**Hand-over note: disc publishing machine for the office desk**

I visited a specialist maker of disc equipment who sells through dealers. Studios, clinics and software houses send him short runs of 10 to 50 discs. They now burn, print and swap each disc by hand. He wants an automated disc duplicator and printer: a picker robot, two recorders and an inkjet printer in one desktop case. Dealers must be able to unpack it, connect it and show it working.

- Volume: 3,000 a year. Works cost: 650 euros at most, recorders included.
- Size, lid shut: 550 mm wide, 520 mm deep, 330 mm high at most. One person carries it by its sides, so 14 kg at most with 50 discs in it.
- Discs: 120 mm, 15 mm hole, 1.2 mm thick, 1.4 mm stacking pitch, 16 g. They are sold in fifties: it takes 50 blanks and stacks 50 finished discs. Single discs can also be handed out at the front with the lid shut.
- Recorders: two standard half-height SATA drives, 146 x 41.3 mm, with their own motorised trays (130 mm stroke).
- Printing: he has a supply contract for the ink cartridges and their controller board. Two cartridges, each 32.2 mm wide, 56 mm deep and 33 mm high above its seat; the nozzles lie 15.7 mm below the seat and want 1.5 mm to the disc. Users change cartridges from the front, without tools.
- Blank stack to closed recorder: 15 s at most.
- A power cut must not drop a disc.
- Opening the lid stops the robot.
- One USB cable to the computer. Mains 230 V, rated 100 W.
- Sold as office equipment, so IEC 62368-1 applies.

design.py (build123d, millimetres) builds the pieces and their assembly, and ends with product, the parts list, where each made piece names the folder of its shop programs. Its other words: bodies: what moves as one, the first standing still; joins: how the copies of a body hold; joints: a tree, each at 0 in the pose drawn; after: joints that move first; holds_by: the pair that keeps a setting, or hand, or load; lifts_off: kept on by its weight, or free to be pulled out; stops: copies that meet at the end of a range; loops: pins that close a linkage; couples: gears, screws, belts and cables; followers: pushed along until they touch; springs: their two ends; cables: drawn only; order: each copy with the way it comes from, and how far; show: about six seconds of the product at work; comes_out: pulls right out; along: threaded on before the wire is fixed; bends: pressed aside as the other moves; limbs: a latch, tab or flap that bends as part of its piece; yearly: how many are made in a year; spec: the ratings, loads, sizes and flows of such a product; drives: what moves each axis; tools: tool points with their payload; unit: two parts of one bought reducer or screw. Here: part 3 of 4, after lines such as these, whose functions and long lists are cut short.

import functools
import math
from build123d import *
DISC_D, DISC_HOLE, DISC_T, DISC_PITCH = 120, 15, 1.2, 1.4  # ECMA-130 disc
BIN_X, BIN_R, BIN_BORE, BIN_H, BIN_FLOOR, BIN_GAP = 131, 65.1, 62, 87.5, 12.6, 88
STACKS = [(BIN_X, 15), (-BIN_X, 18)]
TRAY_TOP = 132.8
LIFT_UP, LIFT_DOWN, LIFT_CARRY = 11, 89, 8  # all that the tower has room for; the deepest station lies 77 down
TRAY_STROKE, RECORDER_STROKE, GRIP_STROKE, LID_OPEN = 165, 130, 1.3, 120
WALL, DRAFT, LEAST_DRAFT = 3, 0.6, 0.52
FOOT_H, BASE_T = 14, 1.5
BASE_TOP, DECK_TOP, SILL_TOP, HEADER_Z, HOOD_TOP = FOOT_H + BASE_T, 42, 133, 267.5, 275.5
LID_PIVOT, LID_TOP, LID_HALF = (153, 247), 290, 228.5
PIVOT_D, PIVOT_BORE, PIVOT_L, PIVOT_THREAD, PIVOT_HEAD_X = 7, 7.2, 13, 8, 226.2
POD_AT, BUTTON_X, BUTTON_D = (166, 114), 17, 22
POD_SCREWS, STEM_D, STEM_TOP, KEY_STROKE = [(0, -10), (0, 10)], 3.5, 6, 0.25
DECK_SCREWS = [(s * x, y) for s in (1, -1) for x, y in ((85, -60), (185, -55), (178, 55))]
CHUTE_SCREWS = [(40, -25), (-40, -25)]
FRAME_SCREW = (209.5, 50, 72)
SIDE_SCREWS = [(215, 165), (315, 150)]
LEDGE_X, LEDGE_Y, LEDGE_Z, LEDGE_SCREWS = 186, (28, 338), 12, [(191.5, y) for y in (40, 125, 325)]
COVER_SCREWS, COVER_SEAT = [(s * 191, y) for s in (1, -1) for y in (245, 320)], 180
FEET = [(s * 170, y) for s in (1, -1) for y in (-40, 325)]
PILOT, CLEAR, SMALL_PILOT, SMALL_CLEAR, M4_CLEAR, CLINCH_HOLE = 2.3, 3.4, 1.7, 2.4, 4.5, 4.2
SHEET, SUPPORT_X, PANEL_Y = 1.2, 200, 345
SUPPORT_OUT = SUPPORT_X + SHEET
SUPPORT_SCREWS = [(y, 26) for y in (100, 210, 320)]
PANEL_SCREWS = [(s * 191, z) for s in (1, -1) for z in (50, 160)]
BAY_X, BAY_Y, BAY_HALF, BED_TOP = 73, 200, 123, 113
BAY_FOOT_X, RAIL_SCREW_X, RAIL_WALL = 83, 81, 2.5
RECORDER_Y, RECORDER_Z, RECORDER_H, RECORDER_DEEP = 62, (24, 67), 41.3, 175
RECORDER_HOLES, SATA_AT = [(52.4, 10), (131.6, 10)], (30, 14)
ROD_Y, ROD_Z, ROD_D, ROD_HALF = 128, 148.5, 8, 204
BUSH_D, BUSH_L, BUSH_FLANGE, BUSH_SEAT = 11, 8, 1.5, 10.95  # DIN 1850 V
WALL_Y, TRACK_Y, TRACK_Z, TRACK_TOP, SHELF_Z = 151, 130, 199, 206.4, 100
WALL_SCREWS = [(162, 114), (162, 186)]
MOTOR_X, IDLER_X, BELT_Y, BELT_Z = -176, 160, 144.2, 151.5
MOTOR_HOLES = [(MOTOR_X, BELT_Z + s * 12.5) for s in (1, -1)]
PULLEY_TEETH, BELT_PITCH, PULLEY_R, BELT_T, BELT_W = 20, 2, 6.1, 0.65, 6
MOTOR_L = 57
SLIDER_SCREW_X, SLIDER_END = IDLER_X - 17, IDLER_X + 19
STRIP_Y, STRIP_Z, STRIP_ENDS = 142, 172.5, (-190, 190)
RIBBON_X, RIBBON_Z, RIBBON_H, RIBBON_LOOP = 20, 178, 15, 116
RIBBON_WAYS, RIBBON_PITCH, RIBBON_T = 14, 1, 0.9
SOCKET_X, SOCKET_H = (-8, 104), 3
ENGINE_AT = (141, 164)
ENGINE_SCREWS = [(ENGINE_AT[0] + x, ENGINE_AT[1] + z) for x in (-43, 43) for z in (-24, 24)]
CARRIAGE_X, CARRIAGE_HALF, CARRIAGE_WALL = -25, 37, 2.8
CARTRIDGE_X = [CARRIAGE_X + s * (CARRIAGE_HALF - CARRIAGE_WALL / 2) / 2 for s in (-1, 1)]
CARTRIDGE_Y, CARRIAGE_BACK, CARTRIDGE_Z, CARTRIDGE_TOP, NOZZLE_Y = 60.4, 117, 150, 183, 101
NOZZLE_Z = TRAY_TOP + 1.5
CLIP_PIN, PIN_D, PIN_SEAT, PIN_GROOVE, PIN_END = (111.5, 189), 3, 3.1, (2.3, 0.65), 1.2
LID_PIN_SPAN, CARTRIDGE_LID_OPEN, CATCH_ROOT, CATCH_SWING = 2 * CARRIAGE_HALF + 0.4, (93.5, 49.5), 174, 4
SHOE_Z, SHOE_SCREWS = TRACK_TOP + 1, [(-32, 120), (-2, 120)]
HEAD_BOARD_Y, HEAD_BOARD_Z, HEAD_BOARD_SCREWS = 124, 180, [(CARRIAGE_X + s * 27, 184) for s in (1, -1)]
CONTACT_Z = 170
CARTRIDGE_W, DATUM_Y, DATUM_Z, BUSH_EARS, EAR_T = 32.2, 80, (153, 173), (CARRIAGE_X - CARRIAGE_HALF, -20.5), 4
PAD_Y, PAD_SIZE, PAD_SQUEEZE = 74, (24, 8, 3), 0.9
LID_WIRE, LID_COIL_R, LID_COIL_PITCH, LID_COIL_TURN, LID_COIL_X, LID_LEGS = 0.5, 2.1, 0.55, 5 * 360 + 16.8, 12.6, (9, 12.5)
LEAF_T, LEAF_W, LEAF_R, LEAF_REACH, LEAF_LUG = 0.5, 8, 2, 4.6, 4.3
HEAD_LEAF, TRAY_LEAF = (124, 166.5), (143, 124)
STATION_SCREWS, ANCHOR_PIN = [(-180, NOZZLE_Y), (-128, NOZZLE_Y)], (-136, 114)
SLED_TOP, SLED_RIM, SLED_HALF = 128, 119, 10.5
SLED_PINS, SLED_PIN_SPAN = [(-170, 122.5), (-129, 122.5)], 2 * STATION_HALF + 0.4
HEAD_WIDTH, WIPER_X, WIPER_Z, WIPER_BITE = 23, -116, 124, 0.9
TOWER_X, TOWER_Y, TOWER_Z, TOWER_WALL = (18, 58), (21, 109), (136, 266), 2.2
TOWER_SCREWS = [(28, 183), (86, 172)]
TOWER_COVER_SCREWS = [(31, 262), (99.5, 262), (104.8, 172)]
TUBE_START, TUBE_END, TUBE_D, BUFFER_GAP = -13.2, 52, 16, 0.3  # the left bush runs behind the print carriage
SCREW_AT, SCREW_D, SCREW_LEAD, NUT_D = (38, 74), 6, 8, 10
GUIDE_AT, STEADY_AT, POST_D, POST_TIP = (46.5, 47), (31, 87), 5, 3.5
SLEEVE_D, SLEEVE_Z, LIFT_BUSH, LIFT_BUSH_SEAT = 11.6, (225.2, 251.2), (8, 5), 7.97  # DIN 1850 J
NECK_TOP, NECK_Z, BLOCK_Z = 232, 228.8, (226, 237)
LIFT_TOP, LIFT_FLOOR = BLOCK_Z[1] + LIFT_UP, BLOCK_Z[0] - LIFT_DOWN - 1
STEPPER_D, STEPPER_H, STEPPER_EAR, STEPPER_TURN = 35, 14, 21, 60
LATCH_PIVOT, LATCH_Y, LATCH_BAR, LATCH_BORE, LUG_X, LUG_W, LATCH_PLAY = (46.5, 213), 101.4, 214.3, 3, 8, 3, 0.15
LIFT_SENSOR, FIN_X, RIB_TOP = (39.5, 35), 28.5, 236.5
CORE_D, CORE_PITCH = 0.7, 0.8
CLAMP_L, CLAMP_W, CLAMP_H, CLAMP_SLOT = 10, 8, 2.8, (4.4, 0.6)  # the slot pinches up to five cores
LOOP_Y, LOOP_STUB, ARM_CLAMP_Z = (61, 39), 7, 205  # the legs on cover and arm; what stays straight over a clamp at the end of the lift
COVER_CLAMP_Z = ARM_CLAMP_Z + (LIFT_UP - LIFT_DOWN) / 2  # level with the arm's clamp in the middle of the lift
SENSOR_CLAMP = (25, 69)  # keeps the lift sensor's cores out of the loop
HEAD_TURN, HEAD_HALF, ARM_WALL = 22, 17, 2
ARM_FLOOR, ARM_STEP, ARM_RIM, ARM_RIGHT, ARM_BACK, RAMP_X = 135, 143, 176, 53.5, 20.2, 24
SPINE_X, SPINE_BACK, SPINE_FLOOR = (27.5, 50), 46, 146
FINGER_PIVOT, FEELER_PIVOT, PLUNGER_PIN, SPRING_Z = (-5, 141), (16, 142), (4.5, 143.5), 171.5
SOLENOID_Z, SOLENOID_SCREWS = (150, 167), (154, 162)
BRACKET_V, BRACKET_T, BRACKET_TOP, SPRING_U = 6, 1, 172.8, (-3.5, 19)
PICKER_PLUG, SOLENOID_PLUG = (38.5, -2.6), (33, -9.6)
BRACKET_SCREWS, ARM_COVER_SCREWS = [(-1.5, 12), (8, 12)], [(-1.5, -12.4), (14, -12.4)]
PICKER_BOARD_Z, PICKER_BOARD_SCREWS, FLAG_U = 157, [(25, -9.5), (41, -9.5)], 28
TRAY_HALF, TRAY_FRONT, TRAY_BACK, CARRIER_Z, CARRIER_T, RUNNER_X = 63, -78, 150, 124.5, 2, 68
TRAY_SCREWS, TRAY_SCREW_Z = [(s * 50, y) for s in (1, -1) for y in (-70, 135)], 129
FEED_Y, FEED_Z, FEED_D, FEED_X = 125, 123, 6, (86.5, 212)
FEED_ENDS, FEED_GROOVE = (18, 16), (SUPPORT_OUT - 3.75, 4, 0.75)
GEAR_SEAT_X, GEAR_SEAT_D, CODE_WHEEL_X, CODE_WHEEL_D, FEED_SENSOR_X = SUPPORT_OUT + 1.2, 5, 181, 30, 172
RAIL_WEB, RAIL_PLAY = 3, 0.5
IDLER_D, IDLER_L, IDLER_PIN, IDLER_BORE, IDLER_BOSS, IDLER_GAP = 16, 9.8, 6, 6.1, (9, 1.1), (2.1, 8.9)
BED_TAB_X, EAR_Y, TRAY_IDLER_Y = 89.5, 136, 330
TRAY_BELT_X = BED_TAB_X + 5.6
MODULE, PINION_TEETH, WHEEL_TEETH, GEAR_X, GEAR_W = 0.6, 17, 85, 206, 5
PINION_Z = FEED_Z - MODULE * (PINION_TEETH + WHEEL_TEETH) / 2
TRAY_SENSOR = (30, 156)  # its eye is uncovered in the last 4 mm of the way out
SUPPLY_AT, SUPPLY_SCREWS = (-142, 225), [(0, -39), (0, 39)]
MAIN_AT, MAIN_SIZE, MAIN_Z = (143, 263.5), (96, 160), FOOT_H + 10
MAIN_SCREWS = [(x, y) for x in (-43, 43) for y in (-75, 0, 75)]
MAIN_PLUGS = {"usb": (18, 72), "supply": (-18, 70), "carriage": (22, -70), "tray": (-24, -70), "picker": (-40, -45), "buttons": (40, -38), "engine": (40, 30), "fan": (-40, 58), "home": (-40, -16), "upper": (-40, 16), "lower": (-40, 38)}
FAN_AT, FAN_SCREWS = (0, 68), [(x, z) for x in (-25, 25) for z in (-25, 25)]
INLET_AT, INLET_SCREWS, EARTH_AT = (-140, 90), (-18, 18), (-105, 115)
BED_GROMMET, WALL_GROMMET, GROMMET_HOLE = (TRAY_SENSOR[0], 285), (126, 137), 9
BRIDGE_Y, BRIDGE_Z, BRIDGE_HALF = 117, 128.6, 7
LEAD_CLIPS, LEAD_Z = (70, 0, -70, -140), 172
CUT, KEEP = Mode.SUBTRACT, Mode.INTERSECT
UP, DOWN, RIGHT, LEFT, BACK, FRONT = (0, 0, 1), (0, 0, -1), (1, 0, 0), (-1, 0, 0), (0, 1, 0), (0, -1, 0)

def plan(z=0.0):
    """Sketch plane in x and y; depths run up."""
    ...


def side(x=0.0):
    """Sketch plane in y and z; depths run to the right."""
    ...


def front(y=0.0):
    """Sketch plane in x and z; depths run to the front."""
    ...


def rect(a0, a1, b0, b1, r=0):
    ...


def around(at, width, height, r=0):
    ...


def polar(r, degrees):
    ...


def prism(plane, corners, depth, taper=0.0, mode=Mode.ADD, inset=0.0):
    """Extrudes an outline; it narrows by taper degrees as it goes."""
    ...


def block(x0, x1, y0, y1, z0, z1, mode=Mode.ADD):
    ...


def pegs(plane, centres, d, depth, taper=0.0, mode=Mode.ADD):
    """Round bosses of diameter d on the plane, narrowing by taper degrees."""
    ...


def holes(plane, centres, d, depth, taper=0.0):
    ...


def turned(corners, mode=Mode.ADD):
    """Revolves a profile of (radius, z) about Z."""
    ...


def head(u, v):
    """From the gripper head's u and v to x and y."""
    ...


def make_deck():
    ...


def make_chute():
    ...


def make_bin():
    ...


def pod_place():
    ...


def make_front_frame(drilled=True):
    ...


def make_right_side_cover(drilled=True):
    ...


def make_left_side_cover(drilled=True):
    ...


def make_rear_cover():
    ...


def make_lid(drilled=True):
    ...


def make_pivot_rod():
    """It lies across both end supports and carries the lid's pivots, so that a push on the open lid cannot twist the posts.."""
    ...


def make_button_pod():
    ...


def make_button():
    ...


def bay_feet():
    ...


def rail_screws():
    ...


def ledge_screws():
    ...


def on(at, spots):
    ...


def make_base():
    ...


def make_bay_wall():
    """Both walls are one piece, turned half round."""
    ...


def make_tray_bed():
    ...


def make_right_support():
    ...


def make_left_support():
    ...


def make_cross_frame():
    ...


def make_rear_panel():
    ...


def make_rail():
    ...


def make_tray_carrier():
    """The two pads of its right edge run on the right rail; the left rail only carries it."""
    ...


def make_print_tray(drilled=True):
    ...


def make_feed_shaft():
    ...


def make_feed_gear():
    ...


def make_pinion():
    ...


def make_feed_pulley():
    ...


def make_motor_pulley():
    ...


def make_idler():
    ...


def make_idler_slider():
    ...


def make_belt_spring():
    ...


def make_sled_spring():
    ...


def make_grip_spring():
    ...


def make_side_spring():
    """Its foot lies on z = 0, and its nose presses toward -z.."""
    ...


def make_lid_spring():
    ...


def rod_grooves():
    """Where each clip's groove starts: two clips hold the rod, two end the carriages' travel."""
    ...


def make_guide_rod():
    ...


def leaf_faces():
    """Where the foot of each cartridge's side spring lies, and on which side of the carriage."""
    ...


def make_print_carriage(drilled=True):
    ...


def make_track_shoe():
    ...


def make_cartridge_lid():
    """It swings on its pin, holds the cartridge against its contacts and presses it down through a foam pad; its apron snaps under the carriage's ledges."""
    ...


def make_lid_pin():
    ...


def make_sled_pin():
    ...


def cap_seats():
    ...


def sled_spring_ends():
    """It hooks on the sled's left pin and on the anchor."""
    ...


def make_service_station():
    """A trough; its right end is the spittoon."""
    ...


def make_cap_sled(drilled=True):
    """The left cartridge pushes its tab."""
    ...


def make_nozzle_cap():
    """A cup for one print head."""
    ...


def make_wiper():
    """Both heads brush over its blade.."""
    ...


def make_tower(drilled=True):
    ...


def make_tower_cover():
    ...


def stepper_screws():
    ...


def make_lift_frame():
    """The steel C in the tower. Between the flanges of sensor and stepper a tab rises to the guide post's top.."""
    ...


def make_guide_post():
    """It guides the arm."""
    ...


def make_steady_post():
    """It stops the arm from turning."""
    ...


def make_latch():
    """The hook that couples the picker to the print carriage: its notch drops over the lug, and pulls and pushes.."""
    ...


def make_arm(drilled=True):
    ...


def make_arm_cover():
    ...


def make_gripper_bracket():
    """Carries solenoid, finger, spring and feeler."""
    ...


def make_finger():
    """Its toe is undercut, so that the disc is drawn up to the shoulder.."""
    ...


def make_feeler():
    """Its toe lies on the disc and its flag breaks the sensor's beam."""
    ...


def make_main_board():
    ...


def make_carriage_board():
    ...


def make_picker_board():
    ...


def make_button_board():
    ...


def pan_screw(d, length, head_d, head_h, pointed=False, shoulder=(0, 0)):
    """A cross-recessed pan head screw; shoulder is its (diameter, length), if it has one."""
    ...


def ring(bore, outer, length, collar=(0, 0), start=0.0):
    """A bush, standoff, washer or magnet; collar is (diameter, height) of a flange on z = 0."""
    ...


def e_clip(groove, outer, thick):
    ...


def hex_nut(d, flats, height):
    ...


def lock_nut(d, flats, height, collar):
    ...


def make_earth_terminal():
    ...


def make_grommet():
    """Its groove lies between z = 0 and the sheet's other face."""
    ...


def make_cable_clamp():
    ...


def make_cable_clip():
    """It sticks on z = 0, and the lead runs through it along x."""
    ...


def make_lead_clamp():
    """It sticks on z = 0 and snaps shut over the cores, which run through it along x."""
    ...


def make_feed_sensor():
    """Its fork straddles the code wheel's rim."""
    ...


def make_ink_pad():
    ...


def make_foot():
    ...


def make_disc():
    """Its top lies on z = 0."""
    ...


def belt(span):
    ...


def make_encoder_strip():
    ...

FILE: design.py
def make_carriage_motor():
    with BuildPart() as can:  # RS-555 size: 36 mm, M3 holes 25 apart
        turned([(1.62, 3), (6.5, 3), (6.5, 0), (18, 0), (18, -MOTOR_L, 1), (6, -MOTOR_L), (6, -MOTOR_L - 3), (0, -MOTOR_L - 3), (0, 5 - MOTOR_L), (12, 5 - MOTOR_L), (12, -6), (1.62, -6)])
        holes(plan(), [(0, z - BELT_Z) for _, z in MOTOR_HOLES], 3, -5.5)
    return can.part


def make_carriage_rotor():
    with BuildPart() as rotor:
        turned([(0, 12.5), (1.585, 12.5), (1.585, -6.1), (11.5, -6.1), (11.5, 5.1 - MOTOR_L), (0, 5.1 - MOTOR_L)])
        block(1.1, 2, -2, 2, 4, 13, CUT)
    return rotor.part


def make_stepper():
    """A 35 mm can-stack stepper; its flange lies on z = 0, its shaft points to +z."""
    with BuildPart() as can:
        prism(plan(), [(-STEPPER_EAR - 4, -3, 2), (-9, -15), (9, -15), (STEPPER_EAR + 4, -3, 2), (STEPPER_EAR + 4, 3, 2), (9, 15), (-9, 15), (-STEPPER_EAR - 4, 3, 2)], -0.8)
        pegs(plan(), [(0, 0)], STEPPER_D, -STEPPER_H)
        pegs(plan(), [(0, 0)], 10, 1)
        holes(plan(-1.5), [(0, 0)], 16.6, 3 - STEPPER_H)
        holes(plan(1), [(0, 0)], 3.05, -3)
        holes(plan(), [(s * STEPPER_EAR, 0) for s in (1, -1)], 3.2, -0.8)
    return can.part


def make_stepper_rotor():
    with BuildPart() as rotor:
        turned([(0, 11.5), (1.5, 11.5), (1.5, -1.6), (8, -1.6), (8, 1.6 - STEPPER_H), (0, 1.6 - STEPPER_H)])
        block(-2, 2, 1, 2, 4.5, 12, CUT)
    return rotor.part


def make_lead_screw():
    """The lift stepper's rotor, whose shaft is the screw; its flange lies on z = 0."""
    foot = LIFT_TOP + SHEET - LIFT_FLOOR - 1
    with BuildPart() as screw:
        turned([(0, foot + 2.8), (1.2, foot + 2.8), (1.49, foot + 2.5), (1.49, foot), (SCREW_D / 2, foot), (SCREW_D / 2, 1.2), (1.5, 1.2), (1.5, -1.6), (8, -1.6), (8, 1.6 - STEPPER_H), (0, 1.6 - STEPPER_H)])
    return screw.part


def make_solenoid():
    (z0, z1), u = SOLENOID_Z, PLUNGER_PIN[0]
    with BuildPart() as frame:
        block(u - 7, u + 7, -BRACKET_V, BRACKET_V, z0, z1)
        holes(plan(z0), [(u, 0)], 6.1, 11 + GRIP_STROKE)
        holes(front(BRACKET_V), [(u, z) for z in SOLENOID_SCREWS], 2, 2.6)
    return frame.part


def make_plunger():
    u, z = PLUNGER_PIN
    with BuildPart() as plunger:
        pegs(plan(z - 2.5), [(u, 0)], 6, SOLENOID_Z[0] + 11 - z + 2.5)
        block(u - 4, u + 4, -1.65, 1.65, z - 3, z + 4, CUT)
        holes(front(4), [PLUNGER_PIN], 1.5, 8)
    return plunger.part


def make_recorder():
    with BuildPart() as case:
        block(-BAY_X, BAY_X, 5, RECORDER_DEEP, 0, RECORDER_H)
        prism(front(5), rect(-BAY_X - 0.5, BAY_X + 0.5, -0.3, RECORDER_H + 0.5, 1), 5)
        block(-63.3, 63.3, -1, 2.5, 20.7, 38.8, CUT)
        block(-62.6, 62.6, 0, RECORDER_DEEP - 3, 25.8, 36, CUT)
        prism(front(), around((55, 10), 14, 4, 1.5), 0.8)
        holes(front(), [(-47, 16), (40, 10)], 2.5, -1)
        prism(front(RECORDER_DEEP), around(SATA_AT, 42, 6), 5, mode=CUT)  # SATA data and power
        for s in (1, -1):
            holes(side(s * BAY_X), RECORDER_HOLES, 3, -s * 6)
    return case.part


def make_recorder_tray():
    centre = RECORDER_STROKE - RECORDER_Y
    with BuildPart() as tray:
        prism(front(2.5), rect(-63, 63, 21, 38.5, 1), 2.5)
        block(-62.5, 62.5, 2, RECORDER_DEEP - 4, 25.9, 34)
        holes(plan(34), [(0, centre)], DISC_D + 3, -3.4, 20)
        prism(plan(25), around((0, centre + 25), 34, 84, 16), 10, mode=CUT)
    return tray.part

def make_cartridge():
    with BuildPart() as cartridge:
        prism(plan(CARTRIDGE_Z), rect(-CARTRIDGE_W / 2, CARTRIDGE_W / 2, CARTRIDGE_Y + 0.8, CARRIAGE_BACK, 1.5), CARTRIDGE_TOP - CARTRIDGE_Z)
        prism(plan(CARTRIDGE_Z), around((0, NOZZLE_Y), HEAD_WIDTH, 26, 1), NOZZLE_Z - CARTRIDGE_Z)
    return cartridge.part


def unit(width, depth, height, screws=(), d=3, reach=5, extras=()):
    """A bought box standing on z = 0, with screw holes in its underside and further blocks."""
    with BuildPart() as box:
        prism(plan(), around((0, 0), width, depth, 0.5), height)
        for extra in extras:
            block(*extra)
        if screws:
            holes(plan(), screws, d, reach)
    return box.part


def make_strip_sensor():
    x, y = CARRIAGE_X, HEAD_BOARD_Y + 1.6
    with BuildPart() as sensor:
        block(x - 5, x + 5, y, STRIP_Y + 4, STRIP_Z - 4, STRIP_Z + 5.2)
        block(x - 6, x + 6, STRIP_Y - 0.7, STRIP_Y + 0.9, STRIP_Z - 5, STRIP_Z + 3.4, CUT)
    return sensor.part


def make_feeler_sensor():
    with BuildPart() as sensor:
        block(-1.5, 1.5, -3, 3, -6.5, 0)
        block(-2, 2, -1.3, 1.3, -7, -1.2, CUT)
    return sensor.part


def make_lift_sensor():
    """Its fork hangs through the lift frame; the beam lies 5.2 under its ear."""
    (x, y), top = LIFT_SENSOR, LIFT_TOP + SHEET
    with BuildPart() as sensor:
        block(FIN_X - 4, x + 3.5, y - 3.5, y + 3.5, top, top + 1.6)
        block(FIN_X - 4, x - 3, y - 3.5, y + 3.5, top, top + 3.2)
        block(FIN_X - 4, FIN_X + 4, y - 2, y + 2, top - 6.5, top)
        block(FIN_X - 1.5, FIN_X + 1.5, y - 3, y + 3, top - 7, top - 1, CUT)
        holes(plan(top), [LIFT_SENSOR], SMALL_CLEAR, 1.6)
    return sensor.part


def make_button_switch():
    with BuildPart() as switch:
        prism(plan(-WALL), around((0, 0), 6, 6, 0.5), 3.5)
        holes(plan(0.5), [(0, 0)], STEM_D + 0.06, -2.1 - KEY_STROKE)
    return switch.part


def ribbon_runs():
    """The flat cable's three runs: behind the wall, along its front, and back to the print carriage."""
    return WALL_Y + 11.6 + SOCKET_H, WALL_Y - 2, HEAD_BOARD_Y + 1.6 + SOCKET_H


def make_cable_socket():
    """The flat cable goes in from +x, between sprung contacts."""
    with BuildPart() as socket:
        block(-6, 0, -8, 8, 0, SOCKET_H + RIBBON_T + 0.6)
        block(-4, 0, -RIBBON_H / 2, RIBBON_H / 2, SOCKET_H, SOCKET_H + RIBBON_T, CUT)
    return socket.part


def make_inlet():
    with BuildPart() as inlet:  # IEC 60320 C14
        prism(plan(), around((0, 0), 44, 36, 5), 3)
        prism(plan(), around((0, 0), 26.6, 31.6, 2), -24)
        prism(plan(3), around((0, 4), 24, 17, 2), -16, mode=CUT)
        pegs(plan(-13), [(-7, 2), (7, 2), (0, 6)], 2.5, 12)
        holes(plan(), [(x, 0) for x in INLET_SCREWS], CLEAR, 3)
    return inlet.part


def make_fan():
    with BuildPart() as fan:
        prism(plan(), around((0, 0), 60, 60, 4), 15)
        holes(plan(), [(0, 0)], 57, 15)
        pegs(plan(1), [(0, 0)], 26, 13)
        for k in range(7):
            prism(plan(4), [polar(12, 360 * k / 7), polar(29, 360 * k / 7 + 8), polar(29, 360 * k / 7 + 28), polar(12, 360 * k / 7 + 35)], 2)
        holes(plan(), FAN_SCREWS, 4.3, 15)
    return fan.part


# ---------------------------------------------------------------- assembly


def seat(at, out, x_dir=None):
    """A place whose z points along out: for a screw, from the work to its head."""
    return Plane(at, x_dir=x_dir, z_dir=out).location


def lid_spring_place(x):
    return seat((x + LID_COIL_X, *CLIP_PIN), RIGHT, BACK)


def lead_clamp_places():
    """Inside the tower cover, on the drafted wall of the arm's spine, and under the lift frame's top flange; x points along the lead."""
    run, rise = polar(1, LEAST_DRAFT)
    spine = SPINE_X[0] + (NECK_Z - ARM_CLAMP_Z) * rise / run
    return [seat((TOWER_X[0] + TOWER_WALL, LOOP_Y[0], COVER_CLAMP_Z), RIGHT, UP), seat((spine, LOOP_Y[1], ARM_CLAMP_Z), (-run, 0, -rise), (rise, 0, -run)), seat((*SENSOR_CLAMP, LIFT_TOP), DOWN, FRONT)]


if __name__ == "__main__":
    sheet_screw, boss_screw = pan_screw(2.9, 6.5, 5.5, 2.4, True), pan_screw(2.9, 9.5, 5.5, 2.4, True)
    small_screw, sensor_screw = pan_screw(2.2, 6.5, 4.2, 1.8, True), pan_screw(2.2, 4.5, 4.2, 1.8, True)
    m2x3, m3x5, m3x6, m3x8, m3x10, m4x10, m4x25 = pan_screw(2, 3, 4, 1.6), *(pan_screw(3, n, 5.6, 2.4) for n in (5, 6, 8, 10)), *(pan_screw(4, n, 8, 3.1) for n in (10, 25))
    m3_lock, m4_lock, m4_nut, pin_clip, sled_pin, grommet = lock_nut(3, 5.5, 2.4, 1.6), lock_nut(4, 7, 3.2, 1.8), hex_nut(4, 7, 3.2), e_clip(PIN_GROOVE[0], 6, 0.6), make_sled_pin(), make_grommet()
    lever_screw, idler_screw, lid_screw = pan_screw(2, 3.5, 4.5, 1.3, shoulder=(2.8, 7.6)), pan_screw(3, 4, 8, 1.8, shoulder=(IDLER_PIN, 10)), pan_screw(4, PIVOT_THREAD, 12, 2.4, shoulder=(PIVOT_D, PIVOT_L))
    disc, foot, cup, bay_wall, rail, idler = make_disc(), make_foot(), make_bin(), make_bay_wall(), make_rail(), make_idler()
    leaf, lid_spring, lid_pad, cable_clip, lift_bush = make_side_spring(), make_lid_spring(), unit(*PAD_SIZE), make_cable_clip(), ring(POST_D, *LIFT_BUSH)
    recorder, recorder_tray, stepper, cartridge = make_recorder(), make_recorder_tray(), make_stepper(), make_cartridge()
    cartridge_lid, button, cap, nut, small_nut = make_cartridge_lid(), make_button(), make_nozzle_cap(), hex_nut(3, 5.5, 2.4), hex_nut(2, 4, 1.6)
    standoff, rod_clip, rod_bush, feed_bush = ring(3, 4.2, 10), e_clip(6, 12, 0.7), ring(ROD_D, BUSH_D + 0.04, BUSH_L, (14, BUSH_FLANGE)), ring(FEED_D, 9.03, 4, (12, 1), -3)
    bridge, contacts = unit(56, 20, 12, extras=[(-21, 21, -3, 3, -5, 0)]), unit(21, 11, HEAD_BOARD_Y - CARRIAGE_BACK)
    switch, stem, socket, idler_nut = make_button_switch(), ring(0, STEM_D, STEM_TOP + 1.6, start=-1.6), make_cable_socket(), ring(3, 4.2, 0.9, (6.3, 1.5), -0.9)
    sides, at_head, at_pod, at_main = (1, -1), Rot(0, 0, HEAD_TURN), pod_place(), Pos(*MAIN_AT, MAIN_Z)
    at_lift_motor, at_tray_motor = seat((*SCREW_AT, LIFT_TOP + SHEET), DOWN, polar(1, STEPPER_TURN)), seat((SUPPORT_X, FEED_Y, PINION_Z), RIGHT, BACK)
    at_x_motor, at_lid = seat((MOTOR_X, WALL_Y + SHEET, BELT_Z), FRONT, RIGHT), Pos(0, *LID_PIVOT) * Rot(-LID_OPEN, 0, 0) * Pos(0, -LID_PIVOT[0], -LID_PIVOT[1])
    panel_out, stack, at_earth = PANEL_Y + SHEET, DECK_TOP + BIN_FLOOR, seat((EARTH_AT[0], PANEL_Y, EARTH_AT[1]), FRONT, LEFT)
    at_leaves = [seat((x, *HEAD_LEAF), (s, 0, 0), FRONT) for x, s in leaf_faces()] + [seat((RUNNER_X + RAIL_WEB + LEAF_REACH, *TRAY_LEAF), RIGHT, FRONT)]

    assembly = Compound(children=[
        make_base(),  # Base-1
        *[Pos(x, y, FOOT_H) * foot for x, y in FEET],  # Foot
        make_deck(),  # Deck-1
        make_chute(),  # Chute-1
        *[seat((x, y, FOOT_H), DOWN) * boss_screw for x, y in DECK_SCREWS + CHUTE_SCREWS],  # Deck screw
        make_front_frame(),  # Front frame-1
        *[seat((s * FRAME_SCREW[0], FRAME_SCREW[1] + SHEET, FRAME_SCREW[2]), BACK) * boss_screw for s in sides],  # Frame screw
        make_right_side_cover(),  # Right side cover-1
        make_left_side_cover(),  # Left side cover-1
        *[seat((s * SUPPORT_X, y, z), (-s, 0, 0)) * boss_screw for s in sides for y, z in SIDE_SCREWS],  # Side screw
        *[seat((x, y, LEDGE_Z + 0.05), DOWN) * sheet_screw for x, y in ledge_screws()],  # Ledge screw
        make_rear_cover(),  # Rear cover-1
        *[Pos(x, y, COVER_SEAT + 2.5) * sheet_screw for x, y in COVER_SCREWS],  # Cover screw
        at_lid * make_lid(),  # Lid-1
        at_lid * Pos(*POD_AT, LID_TOP - 6) * ring(0, 6, 3),  # Lid magnet-1
        *[seat((s * PIVOT_HEAD_X, *LID_PIVOT), (s, 0, 0)) * lid_screw for s in sides],  # Lid pivot
        seat((0, *LID_PIVOT), RIGHT) * make_pivot_rod(),  # Pivot rod-1
        at_pod * make_button_pod(),  # Button pod-1
        *[at_pod * Pos(s * BUTTON_X, 0, 0) * button for s in sides],  # Button
        *[at_pod * Pos(s * BUTTON_X, 0, 0) * switch for s in sides],  # Button switch
        *[at_pod * Pos(s * BUTTON_X, 0, 0) * stem for s in sides],  # Switch stem
        at_pod * Pos(0, 0, -WALL - 1.6) * make_button_board(),  # Button board-1
        *[at_pod * seat((x, y, -WALL - 1.6), DOWN) * small_screw for x, y in POD_SCREWS],  # Pod screw
        *[Pos(x, 0, DECK_TOP) * cup for x, _ in STACKS],  # Bin
        *[Pos(x, 0, stack + DISC_PITCH * (k + 1)) * disc for x, count in STACKS for k in range(count)],  # Stacked disc
        Pos(0, 0, TRAY_TOP) * disc,  # Disc-1
        *[Pos(s * BAY_X, BAY_Y, BASE_TOP) * Rot(0, 0, 90 - 90 * s) * bay_wall for s in sides],  # Bay wall
        *[seat((x, y, FOOT_H), DOWN) * sheet_screw for x, y in bay_feet()],  # Bay screw
        *[Pos(0, RECORDER_Y, z) * recorder for z in RECORDER_Z],  # Recorder
        *[Pos(0, RECORDER_Y, z) * recorder_tray for z in RECORDER_Z],  # Recorder tray
        *[seat((s * (BAY_X + SHEET), RECORDER_Y + y, z0 + z), (s, 0, 0)) * m3x5 for s in sides for z0 in RECORDER_Z for y, z in RECORDER_HOLES],  # Recorder screw
        *[seat((SATA_AT[0], RECORDER_Y + RECORDER_DEEP, z + SATA_AT[1]), BACK, RIGHT) * bridge for z in RECORDER_Z],  # Recorder bridge
        make_tray_bed(),  # Tray bed-1
        *[Pos(0, BAY_Y, BED_TOP) * Rot(0, 0, 90 - 90 * s) * rail for s in sides],  # Rail
        *[Pos(x, y, BED_TOP + RAIL_WALL) * boss_screw for x, y in rail_screws()],  # Rail screw
        make_tray_carrier(),  # Tray carrier-1
        make_print_tray(),  # Print tray-1
        *[seat((x, y, CARRIER_Z), DOWN) * idler_nut for x, y in TRAY_SCREWS],  # Tray nut
        *[Pos(x, y, TRAY_SCREW_Z) * m3x6 for x, y in TRAY_SCREWS],  # Tray screw
        Pos(*TRAY_SENSOR, BED_TOP) * unit(7, 7, 1.6, [(0, 0)], SMALL_CLEAR, extras=[(-3.5, 3.5, 3, 9, 0, 3.2)]),  # Tray sensor-1
        Pos(*TRAY_SENSOR, BED_TOP + 1.6) * sensor_screw,  # Sensor screw-1
        Pos(*BED_GROMMET, BED_TOP - SHEET) * grommet,  # Grommet-1
        seat((WALL_GROMMET[0], WALL_Y, WALL_GROMMET[1]), BACK) * grommet,  # Grommet-2
        make_right_support(),  # Right support-1
        make_left_support(),  # Left support-1
        *[seat((s * SUPPORT_OUT, y, z), (s, 0, 0)) * sheet_screw for s in sides for y, z in SUPPORT_SCREWS],  # Support screw
        make_cross_frame(),  # Cross frame-1
        *[seat((s * SUPPORT_OUT, y, z), (s, 0, 0)) * sheet_screw for s in sides for y, z in WALL_SCREWS],  # Wall screw
        *[seat((x, FEED_Y, FEED_Z), RIGHT) * feed_bush for x in (BED_TAB_X, SUPPORT_OUT)],  # Feed bush
        seat((FEED_X[0], FEED_Y, FEED_Z), RIGHT) * make_feed_shaft(),  # Feed shaft-1
        seat((FEED_GROOVE[0] + 0.025, FEED_Y, FEED_Z), RIGHT, UP) * e_clip(4, 9, 0.7),  # Feed clip-1
        seat((TRAY_BELT_X - 3.5, FEED_Y, FEED_Z), RIGHT) * make_feed_pulley(),  # Feed pulley-1
        seat((GEAR_X, FEED_Y, FEED_Z), RIGHT, UP) * make_feed_gear(),  # Feed gear-1
        seat((CODE_WHEEL_X, FEED_Y, FEED_Z), RIGHT) * ring(FEED_D - 0.04, 10, 6, (CODE_WHEEL_D, 0.2), -1),  # Code wheel-1
        make_feed_sensor(),  # Feed sensor-1
        at_tray_motor * stepper,  # Stepper-1
        at_tray_motor * make_stepper_rotor(),  # Stepper rotor-1
        *[seat((SUPPORT_OUT, FEED_Y + s * STEPPER_EAR, PINION_Z), RIGHT) * m3x8 for s in sides],  # Tray motor screw
        *[seat((SUPPORT_X - 0.8, FEED_Y + s * STEPPER_EAR, PINION_Z), LEFT, UP) * m3_lock for s in sides],  # Tray motor nut
        seat((GEAR_X - 0.5, FEED_Y, PINION_Z), RIGHT, UP) * make_pinion(),  # Pinion-1
        seat((BED_TAB_X - SHEET, TRAY_IDLER_Y, FEED_Z), LEFT) * nut,  # Tension nut-1
        seat((BED_TAB_X + 0.1, TRAY_IDLER_Y, FEED_Z), RIGHT) * idler,  # Idler-1
        seat((BED_TAB_X + 10, TRAY_IDLER_Y, FEED_Z), RIGHT) * idler_screw,  # Idler screw-1
        seat((TRAY_BELT_X, FEED_Y, FEED_Z), RIGHT, BACK) * belt(TRAY_IDLER_Y - FEED_Y),  # Tray belt-1
        at_x_motor * make_carriage_motor(),  # Carriage motor-1
        at_x_motor * make_carriage_rotor(),  # Carriage rotor-1
        *[seat((x, WALL_Y, z), FRONT) * m3x5 for x, z in MOTOR_HOLES],  # Motor screw
        seat((MOTOR_X, BELT_Y + 3.5, BELT_Z), FRONT, RIGHT) * make_motor_pulley(),  # Motor pulley-1
        make_idler_slider(),  # Idler slider-1
        seat((SLIDER_SCREW_X, WALL_Y - SHEET, BELT_Z), FRONT) * sheet_screw,  # Slider screw-1
        seat((SLIDER_END, WALL_Y - 6, BELT_Z - 8), RIGHT) * make_belt_spring(),  # Belt spring-1
        seat((IDLER_X, WALL_Y, BELT_Z), BACK) * idler_nut,  # Idler nut-1
        seat((IDLER_X, WALL_Y - SHEET - 0.1, BELT_Z), FRONT) * idler,  # Idler-2
        seat((IDLER_X, WALL_Y - SHEET - 10, BELT_Z), FRONT) * idler_screw,  # Idler screw-2
        seat((MOTOR_X, BELT_Y, BELT_Z), FRONT, RIGHT) * belt(IDLER_X - MOTOR_X),  # Carriage belt-1
        *[seat((x, WALL_Y + SHEET, STRIP_Z), FRONT) * standoff for x in STRIP_ENDS],  # Strip standoff
        make_encoder_strip(),  # Encoder strip-1
        *[seat((x, STRIP_Y, STRIP_Z), FRONT) * m3x5 for x in STRIP_ENDS],  # Strip screw
        *[seat((x, WALL_Y, z), BACK) * standoff for x, z in ENGINE_SCREWS],  # Engine standoff
        seat((ENGINE_AT[0], WALL_Y + 10, ENGINE_AT[1]), BACK, RIGHT) * unit(96, 58, 1.6, [(x - ENGINE_AT[0], z - ENGINE_AT[1]) for x, z in ENGINE_SCREWS], 3.2, extras=[(-12, 12, -12, 12, 1.6, 3.6), (20, 36, 18, 26, 1.6, 9), (16, 30, -20, -6, 1.6, 12)]),  # Print controller-1
        *[seat((x, WALL_Y + 11.6, z), BACK) * m3x6 for x, z in ENGINE_SCREWS],  # Engine screw
        seat((SOCKET_X[0], HEAD_BOARD_Y + 1.6, RIBBON_Z + RIBBON_H / 2), BACK, RIGHT) * socket,  # Cable socket-1
        seat((SOCKET_X[1], WALL_Y + 11.6, RIBBON_Z + RIBBON_H / 2), BACK, LEFT) * socket,  # Cable socket-2
        make_service_station(),  # Service station-1
        Pos(WIPER_X, NOZZLE_Y, WIPER_Z) * make_wiper(),  # Wiper-1
        make_ink_pad(),  # Ink pad-1
        make_cap_sled(),  # Cap sled-1
        *[Pos(x, y, SLED_TOP) * cap for x, y in cap_seats()],  # Nozzle cap
        *[seat((x, NOZZLE_Y, z), BACK) * sled_pin for x, z in SLED_PINS + [ANCHOR_PIN]],  # Sled pin
        *[seat((x, NOZZLE_Y + s * (SLED_PIN_SPAN / 2 + 0.025), z), (0, s, 0), DOWN) * pin_clip for x, z in SLED_PINS + [ANCHOR_PIN] for s in sides],  # Sled clip
        seat(sled_spring_ends()[0], Vector(sled_spring_ends()[1]) - Vector(sled_spring_ends()[0])) * make_sled_spring(),  # Sled spring-1
        make_cable_clamp(),  # Cable clamp-1
        *[seat((x, WALL_Y + SHEET, LEAD_Z), BACK, RIGHT) * cable_clip for x in LEAD_CLIPS],  # Cable clip
        seat((WALL_GROMMET[0], FEED_Y + 2, BRIDGE_Z), UP, BACK) * cable_clip,  # Cable clip-5
        *[seat((x, y, SHELF_Z), DOWN) * boss_screw for x, y in STATION_SCREWS],  # Station screw
        seat((0, ROD_Y, ROD_Z), RIGHT) * make_guide_rod(),  # Guide rod-1
        *[seat((x + 0.025, ROD_Y, ROD_Z), RIGHT, BACK) * rod_clip for x in rod_grooves()],  # Rod clip
        make_print_carriage(),  # Print carriage-1
        *[seat((x - s * BUSH_FLANGE, ROD_Y, ROD_Z), (s, 0, 0)) * rod_bush for x, s in ((BUSH_EARS[0], 1), (BUSH_EARS[1] + EAR_T, -1), (TUBE_START, 1), (TUBE_END, -1))],  # Rod bush
        make_track_shoe(),  # Track shoe-1
        *[Pos(x, y, SHOE_Z + 2.4) * small_screw for x, y in SHOE_SCREWS],  # Shoe screw
        seat((CARRIAGE_X, HEAD_BOARD_Y, HEAD_BOARD_Z), BACK, LEFT) * make_carriage_board(),  # Carriage board-1
        *[seat((x, HEAD_BOARD_Y + 1.6, z), BACK) * small_screw for x, z in HEAD_BOARD_SCREWS],  # Carriage board screw
        *[seat((x, HEAD_BOARD_Y, CONTACT_Z), FRONT, RIGHT) * contacts for x in CARTRIDGE_X],  # Cartridge contacts
        make_strip_sensor(),  # Strip sensor-1
        *[Pos(x, 0, 0) * cartridge for x in CARTRIDGE_X],  # Cartridge
        *[Pos(x, 0, 0) * cartridge_lid for x in CARTRIDGE_X],  # Cartridge lid
        *[Pos(x, PAD_Y, CARTRIDGE_TOP - PAD_SQUEEZE) * lid_pad for x in CARTRIDGE_X],  # Lid pad
        *[lid_spring_place(x) * lid_spring for x in CARTRIDGE_X],  # Lid spring
        *[place * leaf for place in at_leaves],  # Side spring
        *[place * Pos(0, 0, LEAF_T) * sensor_screw for place in at_leaves],  # Spring screw
        seat((CARRIAGE_X, *CLIP_PIN), RIGHT) * make_lid_pin(),  # Lid pin-1
        *[seat((CARRIAGE_X + s * (LID_PIN_SPAN / 2 + 0.025), *CLIP_PIN), (s, 0, 0), BACK) * pin_clip for s in sides],  # Lid clip
        make_tower(),  # Tower-1
        make_tower_cover(),  # Tower cover-1
        *[seat((TOWER_X[0], y, z), LEFT) * small_screw for y, z in TOWER_COVER_SCREWS],  # Tower cover screw
        make_lift_frame(),  # Lift frame-1
        *[seat((TOWER_X[1], y, z), RIGHT) * sheet_screw for y, z in TOWER_SCREWS],  # Tower screw
        Pos(*GUIDE_AT, LIFT_FLOOR) * make_guide_post(),  # Guide post-1
        Pos(*STEADY_AT, LIFT_FLOOR) * make_steady_post(),  # Steady post-1
        *[Pos(*GUIDE_AT, z) * lift_bush for z in (SLEEVE_Z[0], SLEEVE_Z[1] - LIFT_BUSH[1])],  # Lift bush
        Pos(*SCREW_AT, LIFT_FLOOR) * ring(3.02, 5.02, 2.8, (9, 1), -1.8),  # Screw bush-1
        at_lift_motor * make_lead_screw(),  # Lead screw-1
        Pos(*SCREW_AT, BLOCK_Z[0]) * ring(SCREW_D + 0.2, NUT_D, BLOCK_Z[1] - BLOCK_Z[0]),  # Lead nut-1
        at_lift_motor * stepper,  # Lift stepper-1
        *[Pos(x, y, LIFT_TOP + SHEET + 0.8) * sheet_screw for x, y in stepper_screws()],  # Lift motor screw
        make_lift_sensor(),  # Lift sensor-1
        Pos(*LIFT_SENSOR, LIFT_TOP + SHEET + 1.6) * sensor_screw,  # Sensor screw-2
        seat((FEED_SENSOR_X, WALL_Y - 1.6, FEED_Z), FRONT) * sensor_screw,  # Sensor screw-3
        make_latch(),  # Latch-1
        seat((LATCH_PIVOT[0], LATCH_Y + 1.4, LATCH_PIVOT[1]), BACK) * pan_screw(2, 3.5, 4.5, 1.3, shoulder=(LATCH_BORE - 0.05, 1.6)),  # Latch screw-1
        seat((LATCH_PIVOT[0], LATCH_Y - 0.2 - SHEET, LATCH_PIVOT[1]), FRONT) * small_nut,  # Latch nut-1
        make_arm(),  # Arm-1
        make_arm_cover(),  # Arm cover-1
        *[at_head * Pos(u, v, ARM_RIM + ARM_WALL) * small_screw for u, v in ARM_COVER_SCREWS],  # Arm cover screw
        at_head * make_gripper_bracket(),  # Gripper bracket-1
        *[at_head * Pos(u, v, BRACKET_TOP) * small_screw for u, v in BRACKET_SCREWS],  # Bracket screw
        at_head * make_solenoid(),  # Solenoid-1
        at_head * make_plunger(),  # Plunger-1
        at_head * seat((PLUNGER_PIN[0], 3, PLUNGER_PIN[1]), FRONT) * ring(0.9, 1.54, 6),  # Drive pin-1
        *[at_head * seat((PLUNGER_PIN[0], BRACKET_V + BRACKET_T, z), BACK) * m2x3 for z in SOLENOID_SCREWS],  # Solenoid screw
        at_head * make_finger(),  # Finger-1
        at_head * make_feeler(),  # Feeler-1
        *[at_head * seat((u, BRACKET_V - 7.6, z), FRONT) * lever_screw for u, z in (FINGER_PIVOT, FEELER_PIVOT)],  # Lever screw
        *[at_head * seat((u, BRACKET_V + BRACKET_T, z), BACK) * small_nut for u, z in (FINGER_PIVOT, FEELER_PIVOT)],  # Lever nut
        at_head * seat((SPRING_U[0], 0, SPRING_Z), RIGHT) * make_grip_spring(),  # Grip spring-1
        at_head * Pos(0, 0, PICKER_BOARD_Z) * make_picker_board(),  # Picker board-1
        at_head * Pos(FLAG_U, 0, PICKER_BOARD_Z) * make_feeler_sensor(),  # Feeler sensor-1
        *[at_head * Pos(u, v, PICKER_BOARD_Z + 1.6) * small_screw for u, v in PICKER_BOARD_SCREWS],  # Picker board screw
        *[place * make_lead_clamp() for place in lead_clamp_places()],  # Lead clamp
        Pos(*SUPPLY_AT, BASE_TOP) * unit(97, 159, 38, SUPPLY_SCREWS, extras=[(-36, 36, 79, 90, 4, 18)]),  # Power supply-1
        *[seat((x, y, FOOT_H), DOWN) * m3x5 for x, y in on(SUPPLY_AT, SUPPLY_SCREWS)],  # Supply screw
        *[Pos(x, y, FOOT_H) * standoff for x, y in on(MAIN_AT, MAIN_SCREWS)],  # Board standoff
        at_main * make_main_board(),  # Main board-1
        *[at_main * Pos(x, y, 1.6) * m3x6 for x, y in MAIN_SCREWS],  # Board screw
        make_rear_panel(),  # Rear panel-1
        *[seat((x, panel_out, z), BACK) * sheet_screw for x, z in PANEL_SCREWS],  # Panel screw
        seat((FAN_AT[0], PANEL_Y, FAN_AT[1]), FRONT, RIGHT) * make_fan(),  # Fan-1
        *[seat((x, panel_out, z), BACK) * m4x25 for x, z in on(FAN_AT, FAN_SCREWS)],  # Fan screw
        *[seat((x, PANEL_Y - 15, z), FRONT) * m4_lock for x, z in on(FAN_AT, FAN_SCREWS)],  # Fan nut
        seat((INLET_AT[0], panel_out, INLET_AT[1]), BACK, LEFT) * make_inlet(),  # Mains inlet-1
        *[seat((INLET_AT[0] + x, panel_out + 3, INLET_AT[1]), BACK) * m3x10 for x in INLET_SCREWS],  # Inlet screw
        *[seat((INLET_AT[0] + x, PANEL_Y, INLET_AT[1]), FRONT, UP) * m3_lock for x in INLET_SCREWS],  # Inlet nut
        seat((EARTH_AT[0], panel_out, EARTH_AT[1]), BACK) * m4x10,  # Earth stud-1
        at_earth * ring(4.3, 8, 0.5),  # Earth washer-1
        at_earth * Pos(0, 0, 3.7) * make_earth_terminal(),  # Earth terminal-1
        *[at_earth * Pos(0, 0, z) * m4_nut for z in (0.5, 4.5)],  # Earth nut
    ])


# ---------------------------------------------------------------- product


def copies(name, last, first=1):
    return [f"{name}-{k}" for k in range(first, last + 1)]


def put(names, way=None, travel=15, **more):
    return {"put": [names] if isinstance(names, str) else names, **({"from": list(way), "travel": travel} if way else {}), **more}


def pairs(name, each, right, left, travel=15):
    """Like screws from both sides of the machine."""
    return [put(copies(name, each), right, travel), put(copies(name, 2 * each, each + 1), left, travel)]


def made(material, finish, *names, **more):
    return {name: {"folder": name.lower().replace(" ", "_"), "material": material, "finish": finish, **more} for name in names}


def bought(what, *names, **more):
    return {name: {"bought": what, **more} for name in names}


def thread(d, pitch, start, end, male=False):
    return {"male": male, "d": d, "pitch": pitch, "from": list(start), "to": list(end)}


def shoulder_screw(name, d, pitch, across, shoulder, length):
    return bought(f"shoulder screw M{d} with locking patch, shoulder {across} x {shoulder}", name, finish="steel", material="steel", threads=[thread(d, pitch, (0, 0, -shoulder), (0, 0, -shoulder - length), True)])


def in_head(u, v, z):
    return [*head(u, v), z]


def plug(name):
    """Where a lead leaves its socket on the main board."""
    return ["frame", [MAIN_AT[0] + MAIN_PLUGS[name][0], MAIN_AT[1] + MAIN_PLUGS[name][1], MAIN_Z + 2], list(UP)]


def lead(d, colour, *way):
    """A cable through points on the frame, or (body, point) or (body, point, direction)."""
    return {"d": d, "finish": colour + " plastic", "through": [[p[0], *map(list, p[1:])] if isinstance(p[0], str) else ["frame", list(p)] for p in way]}

def ribbon_way(offset, z):
    """Through the wall and round the rolling loop, offset from the flat cable's face."""
    behind, far, near = ribbon_runs()
    r, loop = (behind - far) / 2, (far - near) / 2
    turn, roll = RIBBON_X + r - 2, RIBBON_LOOP - loop
    way = [(turn, behind + offset, LEFT), (turn - r - offset, far + r, FRONT), (turn, far - offset, RIGHT), (roll, far - offset, RIGHT), (RIBBON_LOOP - offset, near + loop, FRONT), (roll, near + offset, LEFT)]
    return [("frame", (x, y, z), to) for x, y, to in way]


def ribbon_core(k):
    """One core of the flat cable, from the print controller to the print carriage."""
    (behind, _, near), z, half = ribbon_runs(), RIBBON_Z + RIBBON_PITCH * (k + 1), RIBBON_T / 2
    return lead(RIBBON_T, "white", ("frame", (SOCKET_X[1], behind + half, z), LEFT), *ribbon_way(half, z), ("carriage", (SOCKET_X[0], near + half, z), LEFT))


def clamp_way(body, place, across):
    """Into a lead clamp and out of it, across from its middle."""
    return [(body, (place * Pos(s * CLAMP_L / 2, across, CLAMP_H / 2)).position, Plane(place).x_dir) for s in (-1, 1)]


def lift_loop(across):
    """Up through the cover's clamp, over the crown and down through the arm's clamp. All between the two clamps is free, and the crown rolls half as far as the arm moves."""
    on_cover, on_arm, _ = lead_clamp_places()
    rising, falling = clamp_way("picker", on_cover, -across), clamp_way("arm", on_arm, across)
    z = ARM_CLAMP_Z + CLAMP_L / 2 + LOOP_STUB + LIFT_UP / 2
    start, end = (Vector(mouth.X, mouth.Y, z) for _, mouth, _ in (rising[1], falling[0]))
    crown = (start + end) / 2 + Vector(UP) * (end - start).length / 2
    return [*rising, ("picker", start, UP), ("picker", crown, (end - start).normalized()), ("picker", end, DOWN), *falling]


def picker_lead(k):
    """It runs round the outside of the flat cable's loop, so that the picker can stay parked while the print carriage leaves."""
    (behind, _, near), z, x, apart = ribbon_runs(), RIBBON_Z + 0.5 + CORE_D * k, TOWER_X[0] + TOWER_WALL + CLAMP_H / 2, CORE_PITCH * (k % 2)
    fixed = [plug("picker"), (104 + 0.8 * k, 200, 130), (86, 166, z - 16), ("frame", (66, behind - 0.4, z), LEFT), *ribbon_way(-0.4, z),
             ("picker", (x + 30, near - 0.4, z), LEFT), ("picker", (x + 8, near - 5, z), (-1, -1, 0)), ("picker", (x, 112, z), FRONT)]
    across = apart - CORE_PITCH / 2
    to_loop = [("picker", (x, 96, z), FRONT), ("picker", (x, LOOP_Y[0] + 7, COVER_CLAMP_Z - 12 + across), FRONT)]
    behind_loop = [("picker", (x, SENSOR_CLAMP[1] + 17, z), FRONT), *[("picker", (x + apart, SENSOR_CLAMP[1] + 10, height), UP) for height in (z + 7, LIFT_TOP - 7)]]
    x += apart
    ends = [[*to_loop, *lift_loop(across), ("arm", (25.4 + apart, 33, ARM_CLAMP_Z - 11 + across), FRONT), ("arm", (25.4 + apart, 26.5, ARM_CLAMP_Z - 5), UP), ("arm", (24.4 + apart, 26.5, 230), UP), ("arm", (32.5, 26.5, 241 - apart), RIGHT),
             ("arm", (40.4 - apart, 26, 235.5), DOWN), ("arm", (38.4 - apart, 21.2, 232.4), FRONT), ("arm", (38.4 - apart, 17.6, 228.5), DOWN),
             ("arm", (38.4 - apart, 17.5, 212), DOWN), ("arm", in_head(PICKER_PLUG[0] + 0.8 - apart, PICKER_PLUG[1], PICKER_BOARD_Z + 1.6), DOWN)],
            [*behind_loop, *clamp_way("picker", lead_clamp_places()[2], -across), ("picker", (x, 52, LIFT_TOP - CLAMP_H / 2), FRONT), ("picker", (x + 2, 44, 251.4), (1, -2, 0)), ("picker", (FIN_X - 2 + apart, LIFT_SENSOR[1] + 3.5, 251.4), FRONT)],
            [("picker", (x, 105, z), FRONT), ("picker", (x, 99, z + 8), UP), ("picker", (x, 99, 250), UP), ("picker", (27 + apart, SCREW_AT[1] + 13.6 + apart, 257), (1, -1, 0))]]
    return lead(CORE_D, "white", *fixed, *ends[k // 2])


def tray_wire(k, colour):
    """One of the tray stepper's wires: through the wall, clipped to the bridge over the feed shaft, and down in front of it."""
    (x, z), lie = WALL_GROMMET, BRIDGE_Z + 1.6
    lane, hole = x + 2 * k - 3, (x + (k // 2 - 0.5) * 2, z + (k % 2 - 0.5) * 2)
    return lead(1.8, colour, plug("tray"), (lane, 172, 105), (lane, WALL_Y + 9, 127), ("frame", (hole[0], WALL_Y + 3, hole[1]), FRONT), ("frame", (hole[0], WALL_Y - 2, hole[1]), FRONT), ("frame", (lane, FEED_Y + 7, lie), FRONT), ("frame", (lane, BRIDGE_Y + 4, lie), FRONT),
                ("frame", (lane, BRIDGE_Y - 2, lie - 6), DOWN), (140, 114, 100 - 2 * k), ("frame", (SUPPORT_X - STEPPER_H, 116, PINION_Z + 3 - 2 * k), RIGHT))


def belt_name(span):
    """One tooth more than for two toothed pulleys: on the plain idler the belt rides on its teeth."""
    return f"GT2 toothed belt {2 * span + (PULLEY_TEETH + 1) * BELT_PITCH} x {BELT_W}"


BEIGE, BLACK, ZINC = "#e4dbc0 plastic", "#1c1c20 plastic", "zinc steel"
ACROSS, ALONG = (*head(0, 1), 0), (*head(1, 0), 0)
NEAR = tuple(-c for c in ACROSS)
STACKED = copies("Stacked disc", sum(count for _, count in STACKS))
ARM = ["Arm-1", "Lead nut-1", *copies("Lift bush", 2), "Arm cover-1", *copies("Arm cover screw", 2), "Gripper bracket-1", *copies("Bracket screw", 2), "Solenoid-1", *copies("Solenoid screw", 2), *copies("Lever screw", 2), *copies("Lever nut", 2), "Grip spring-1", "Picker board-1", "Feeler sensor-1", *copies("Picker board screw", 2), "Lead clamp-2"]
TURNS_PER_MM = 360 / (PULLEY_TEETH * BELT_PITCH)
STEPPER = "can-stack stepper motor 35 mm, 7.5 deg, bipolar 7 ohm 0.5 A, 40 mN m, shaft with flat"
MOTOR = "brushed DC motor RS-555, 24 V 1.3 A, 50 mN m, shaft with flat"
RECORDER = "half-height DVD recorder with tray motor, SATA, 12 V 1 A and 5 V 1.5 A"
SOLENOID = "open-frame pull solenoid 24 V, 10 W at 10 % duty, 4 N at 1.5 mm"
LEAD_SCREW = "can-stack stepper motor 35 mm, 7.5 deg, bipolar 7 ohm 0.5 A, 40 mN m, its shaft a lead screw Tr6x8 P2, with knurled acetal nut"

product = {
    "name": "Disc publisher",
    "yearly": 3000,
    "pieces": {
        **made("ABS V0", BEIGE, "Deck", "Front frame", "Right side cover", "Left side cover", "Rear cover", "Button pod"),
        **made("ABS V0", BLACK, "Arm cover"),
        **made("PBT-GF30 V0", BLACK, "Arm"),
        **made("acetal (POM)", BEIGE, "Chute"),
        **made("ABS", "#d2cbb4 plastic", "Bin"),
        **made("PC", "#381c48 clear", "Lid"),
        **made("PC", "#2f45e0 plastic", "Button"),
        **made("PC", "#5f7fd0 plastic", "Cartridge lid"),
        **made("PC-ABS", BLACK, "Print tray", "Print carriage", "Tower", "Tower cover"),
        **made("ABS", BLACK, "Service station"),
        **made("acetal (POM)", BLACK, "Track shoe", "Feed pulley", "Motor pulley", "Feed gear", "Rail", "Cap sled"),
        **made("acetal (POM)", "white plastic", "Finger", "Feeler", "Idler"),
        **made("PA6", "white plastic", "Pinion"),
        **made("rubber EPDM", "black rubber", "Nozzle cap", "Wiper"),
        **made("galvanised steel DX51D", ZINC, "Base", "Bay wall", "Tray bed", "Right support", "Left support", "Cross frame", "Rear panel", "Idler slider", "Lift frame", "Latch", "Gripper bracket"),
        **made("aluminium 5052-H32", "aluminium", "Tray carrier"),
        **made("aluminium 6061-T6", "aluminium", "Pivot rod"),
        **made("hardened shaft steel", "polished steel", "Guide rod"),
        **made("stainless steel 303", "polished steel", "Guide post", "Steady post", "Feed shaft", "Lid pin", "Sled pin"),
        **made("spring steel", "steel", "Belt spring", "Grip spring", "Sled spring", "Lid spring"),
        **made("stainless spring steel 301", "steel", "Side spring", flexible=True),
        **made("FR4", "green plastic", "Main board", "Carriage board", "Picker board", "Button board"),
        **bought("TAPPING 2.9x6.5", "Bay screw", "Support screw", "Wall screw", "Slider screw", "Tower screw", "Panel screw", "Cover screw", "Lift motor screw", "Ledge screw"),
        **bought("TAPPING 2.9x9.5", "Deck screw", "Frame screw", "Side screw", "Rail screw", "Station screw"),
        **bought("TAPPING 2.2x6.5", "Pod screw", "Shoe screw", "Carriage board screw", "Tower cover screw", "Arm cover screw", "Bracket screw", "Picker board screw"),
        **bought("TAPPING 2.2x4.5", "Sensor screw", "Spring screw"),
        **bought("ISO7045 M2x3", "Solenoid screw"),
        **bought("ISO7045 M3x5", "Recorder screw", "Motor screw", "Strip screw", "Supply screw"),
        **bought("ISO7045 M3x6", "Engine screw", "Board screw", "Tray screw"),
        **bought("ISO7045 M3x8", "Tray motor screw"),
        **bought("ISO7045 M3x10", "Inlet screw"),
        **bought("ISO7045 M4x10", "Earth stud"),
        **bought("ISO7045 M4x25", "Fan screw"),
        **bought("ISO4032 M2", "Lever nut", "Latch nut"),
        **bought("ISO4032 M3", "Tension nut"),
        **bought("ISO4032 M4", "Earth nut"),
        **bought("ISO10511 M3", "Tray motor nut", "Inlet nut"),
        **bought("ISO10511 M4", "Fan nut"),
        **bought("CLINCH M3", "Idler nut", "Tray nut"),
        **bought("STANDOFF M3x10", "Strip standoff", "Engine standoff", "Board standoff"),
        **bought("DIN6799 6", "Rod clip"),
        **bought("DIN6799 4", "Feed clip"),
        **bought("DIN6799 2.3", "Lid clip", "Sled clip"),
        **bought("spring pin ISO 8752 1.5 x 6", "Drive pin", finish="steel", material="spring steel"),
        **bought("serrated lock washer DIN 6798 A 4.3", "Earth washer", finish=ZINC, material="spring steel"),
        **bought("crimp ring terminal M4", "Earth terminal", finish="steel", material="copper"),
        **bought(f"rubber grommet for a {GROMMET_HOLE} mm hole", "Grommet", finish="black rubber", material="rubber"),
        **bought("self-adhesive flat cable clamp", "Cable clamp", finish="white plastic", material="PA6"),
        **bought("self-adhesive cable clip", "Cable clip", finish="black plastic", material="PA6"),
        **bought(f"self-adhesive snap-shut flat cable clamp {CLAMP_L} x {CLAMP_W}", "Lead clamp", finish="black plastic", material="PA6"),
        **bought("self-adhesive polyurethane foam pad 24 x 8 x 3", "Lid pad", finish="grey plastic", material="foam", grams=0.2),
        **bought("self-adhesive felt ink absorber", "Ink pad", finish="grey plastic", material="felt", grams=1),
        **bought("MAGNET 6x3", "Lid magnet"),
        **bought(f"FOOT 25x{FOOT_H}", "Foot"),
        **shoulder_screw("Lid pivot", 4, 0.7, PIVOT_D, PIVOT_L, PIVOT_THREAD),
        **shoulder_screw("Idler screw", 3, 0.5, IDLER_PIN, 10, 4),
        **shoulder_screw("Lever screw", 2, 0.4, 2.8, 7.6, 3.5),
        **shoulder_screw("Latch screw", 2, 0.4, LATCH_BORE - 0.05, 1.6, 3.5),
        **bought("flanged sintered bronze bush 8 x 11 x 8", "Rod bush", finish="bronze", material="sintered bronze"),
        **bought("flanged sintered bronze bush 6 x 9 x 4", "Feed bush", finish="bronze", material="sintered bronze"),
        **bought("sintered bronze bush 5 x 8 x 5", "Lift bush", finish="bronze", material="sintered bronze"),
        **bought("flanged sintered bronze bush 3 x 5 x 3", "Screw bush", finish="bronze", material="sintered bronze"),
        **bought(belt_name(IDLER_X - MOTOR_X), "Carriage belt", finish="black rubber", material="rubber", grams=6),
        **bought(belt_name(TRAY_IDLER_Y - FEED_Y), "Tray belt", finish="black rubber", material="rubber", grams=4),
        **bought("linear encoder strip, 150 lines an inch", "Encoder strip", finish="grey plastic", material="PET", grams=1, flexible=True),
        **bought(MOTOR, "Carriage motor", finish=ZINC, grams=150, threads=[thread(3, 0.5, (0, z - BELT_Z, 0), (0, z - BELT_Z, -5.5)) for _, z in MOTOR_HOLES]),
        **bought(MOTOR, "Carriage rotor", finish="steel", grams=65),
        **bought(STEPPER, "Stepper", finish=ZINC, grams=60),
        **bought(STEPPER, "Stepper rotor", finish="steel", grams=14),
        **bought(LEAD_SCREW, "Lift stepper", finish=ZINC, grams=60),
        **bought(LEAD_SCREW, "Lead screw", finish="polished steel", grams=33),
        **bought(LEAD_SCREW, "Lead nut", finish="white plastic", material="acetal (POM)", grams=1),
        **bought(SOLENOID, "Solenoid", finish=ZINC, grams=15, threads=[thread(2, 0.4, (PLUNGER_PIN[0], BRACKET_V, z), (PLUNGER_PIN[0], BRACKET_V - 2.6, z)) for z in SOLENOID_SCREWS]),
        **bought(SOLENOID, "Plunger", finish="steel", grams=4),
        **bought(RECORDER, "Recorder", finish="#c4d0d4 plastic", grams=680, threads=[thread(3, 0.5, (s * BAY_X, y, z), (s * (BAY_X - 6), y, z)) for s in (1, -1) for y, z in RECORDER_HOLES]),
        **bought(RECORDER, "Recorder tray", finish="#c4d0d4 plastic", grams=60),
        **bought("plug-on SATA to USB 2.0 bridge", "Recorder bridge", finish=BLACK, grams=15),
        **bought("inkjet cartridge with print head", "Cartridge", finish=BLACK, grams=45),
        **bought("sprung contact block for an inkjet cartridge", "Cartridge contacts", finish=BLACK, grams=2),
        **bought("inkjet engine controller board with carriage and feed servo, USB and serial, 24 V 1 A", "Print controller", finish="green plastic", grams=45),
        **bought("optical encoder module, 150 lines an inch, 5 V", "Strip sensor", finish=BLACK, grams=2),
        **bought("optical encoder module, 180 lines an inch, 5 V", "Feed sensor", finish=BLACK, grams=2),
        **bought("film code wheel with push-on hub, 600 lines", "Code wheel", finish="grey plastic", material="acetal (POM)", grams=1),
        **bought("slotted optical sensor 5 V", "Feeler sensor", finish=BLACK, grams=0.3),
        **bought("reflective optical sensor module 5 V", "Tray sensor", finish=BLACK, grams=1),
        **bought("slotted optical sensor module 5 V", "Lift sensor", finish=BLACK, grams=1),
        **bought("tactile switch 6 x 6 x 9, 50 mA", "Button switch", "Switch stem", finish=BLACK, grams=0.2),
        **bought("flat cable connector, 14 way, 1 mm pitch", "Cable socket", finish="white plastic", grams=0.5),
        **bought("enclosed power supply 100-240 V, 150 W, 24 V 4.5 A, 12 V 2 A and 5 V 3 A, with terminal cover", "Power supply", finish="aluminium", grams=480, threads=[thread(3, 0.5, (x, y, 0), (x, y, 5)) for x, y in SUPPLY_SCREWS]),
        **bought("IEC C14 mains inlet with fuse T 2 A", "Mains inlet", finish=BLACK, grams=22),
        **bought("fan 60 x 15, 24 V 1 W", "Fan", finish=BLACK, material="PBT-GF30", grams=35),
        **bought("printable disc 120 mm", "Stacked disc", "Disc", finish="#f2f0e4 plastic", material="PC", grams=16, prop=True),
    },
